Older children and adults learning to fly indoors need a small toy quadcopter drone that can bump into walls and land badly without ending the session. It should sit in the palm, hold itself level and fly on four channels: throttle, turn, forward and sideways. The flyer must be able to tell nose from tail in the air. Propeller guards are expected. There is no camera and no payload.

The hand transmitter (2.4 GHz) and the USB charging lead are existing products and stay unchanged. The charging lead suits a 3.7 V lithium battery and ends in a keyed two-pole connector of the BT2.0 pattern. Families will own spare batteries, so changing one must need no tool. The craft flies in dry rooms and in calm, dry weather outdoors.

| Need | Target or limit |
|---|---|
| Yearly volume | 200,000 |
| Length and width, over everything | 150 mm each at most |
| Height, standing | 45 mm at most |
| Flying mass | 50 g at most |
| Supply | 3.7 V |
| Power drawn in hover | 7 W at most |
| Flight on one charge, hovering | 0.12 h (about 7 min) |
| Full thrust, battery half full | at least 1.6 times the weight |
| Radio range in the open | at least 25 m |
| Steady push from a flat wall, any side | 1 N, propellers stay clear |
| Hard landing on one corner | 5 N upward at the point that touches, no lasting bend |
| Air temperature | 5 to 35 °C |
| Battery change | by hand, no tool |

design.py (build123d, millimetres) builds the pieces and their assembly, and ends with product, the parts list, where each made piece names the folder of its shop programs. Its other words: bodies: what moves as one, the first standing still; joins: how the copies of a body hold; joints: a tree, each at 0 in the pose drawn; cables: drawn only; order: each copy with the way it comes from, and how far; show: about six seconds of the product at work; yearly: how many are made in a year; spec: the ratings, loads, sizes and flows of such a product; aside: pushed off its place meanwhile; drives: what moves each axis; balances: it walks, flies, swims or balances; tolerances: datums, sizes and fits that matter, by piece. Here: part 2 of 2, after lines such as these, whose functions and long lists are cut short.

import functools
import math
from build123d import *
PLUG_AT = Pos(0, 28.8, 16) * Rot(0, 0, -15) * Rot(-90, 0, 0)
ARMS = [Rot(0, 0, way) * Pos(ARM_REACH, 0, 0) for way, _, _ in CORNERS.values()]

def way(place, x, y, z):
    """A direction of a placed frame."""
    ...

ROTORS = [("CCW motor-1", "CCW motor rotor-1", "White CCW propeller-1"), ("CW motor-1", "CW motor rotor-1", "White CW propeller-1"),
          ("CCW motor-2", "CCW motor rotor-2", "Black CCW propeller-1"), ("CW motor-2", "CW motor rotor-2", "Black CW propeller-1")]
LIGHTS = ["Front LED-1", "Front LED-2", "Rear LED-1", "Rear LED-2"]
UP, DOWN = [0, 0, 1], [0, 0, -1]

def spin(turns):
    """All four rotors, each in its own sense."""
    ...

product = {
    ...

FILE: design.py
    "order": [
        {"put": ["Lower shell-1"]},
        {"put": ["Foam pad-1"], "path": [[0, 0.5, 0], [0, 0, 12]]},
        {"put": LIGHTS, "from": UP, "travel": 8},
        *[{"put": [case, shaft], "from": UP, "travel": 16} for case, shaft, _ in ROTORS],
        # The socket's leads and the aerial are soldered to the board on the bench, and come in with it.
        {"put": ["Control board-1", "Power socket-1"], "from": UP, "travel": 20},
        # With the board screwed down, the arms' leads are laid over its edge and soldered from above, each colour at its marked hole.
        {"put": ["Board screw-1", "Board screw-2"], "from": UP, "travel": 10},
        {"put": ["Upper shell-1"], "from": UP, "travel": 22},
        {"put": ["Shell screw-1", "Shell screw-2"], "from": DOWN, "travel": 14},
        # Each leg is hooked round its pod, and the ring is then lowered round can and hood and screwed down.
        *[{"put": [f"Guard-{k + 1}"], "path": [way(arm, 0, 0, 5.5), way(arm, 2.8, 0, 0), way(arm, 0, 0, 4.2), way(arm, 20, 0, 0)]} for k, arm in enumerate(ARMS)],
        {"put": [f"Guard screw-{k + 1}" for k in range(4)], "from": UP, "travel": 12},
        {"put": [blades for _, _, blades in ROTORS], "from": UP, "travel": 10},  # each pod stands on an anvil, which backs peg and brush cap
        {"put": ["Battery-1"], "from": [0, 1, 0], "travel": 42, "aside": {"Power socket-1": [-14, 0, 0]}},
        {"put": ["Battery plug-1"], "from": way(PLUG_AT, 1, 0, 0), "travel": 8},  # it comes in with the cell, on its leads
    ],
    "show": [
        {"light": True, "seconds": 0.7},
        {"move": spin(2), "seconds": 1.5},
        {"move": spin(14), "seconds": 3, "steady": True},
        {"move": spin(16), "seconds": 1.2},
    ],
    "spec": {"size": [132, 132, 40], "grams": 42, "volts": 3.7, "watts": 7, "run_hours": 0.12},
}
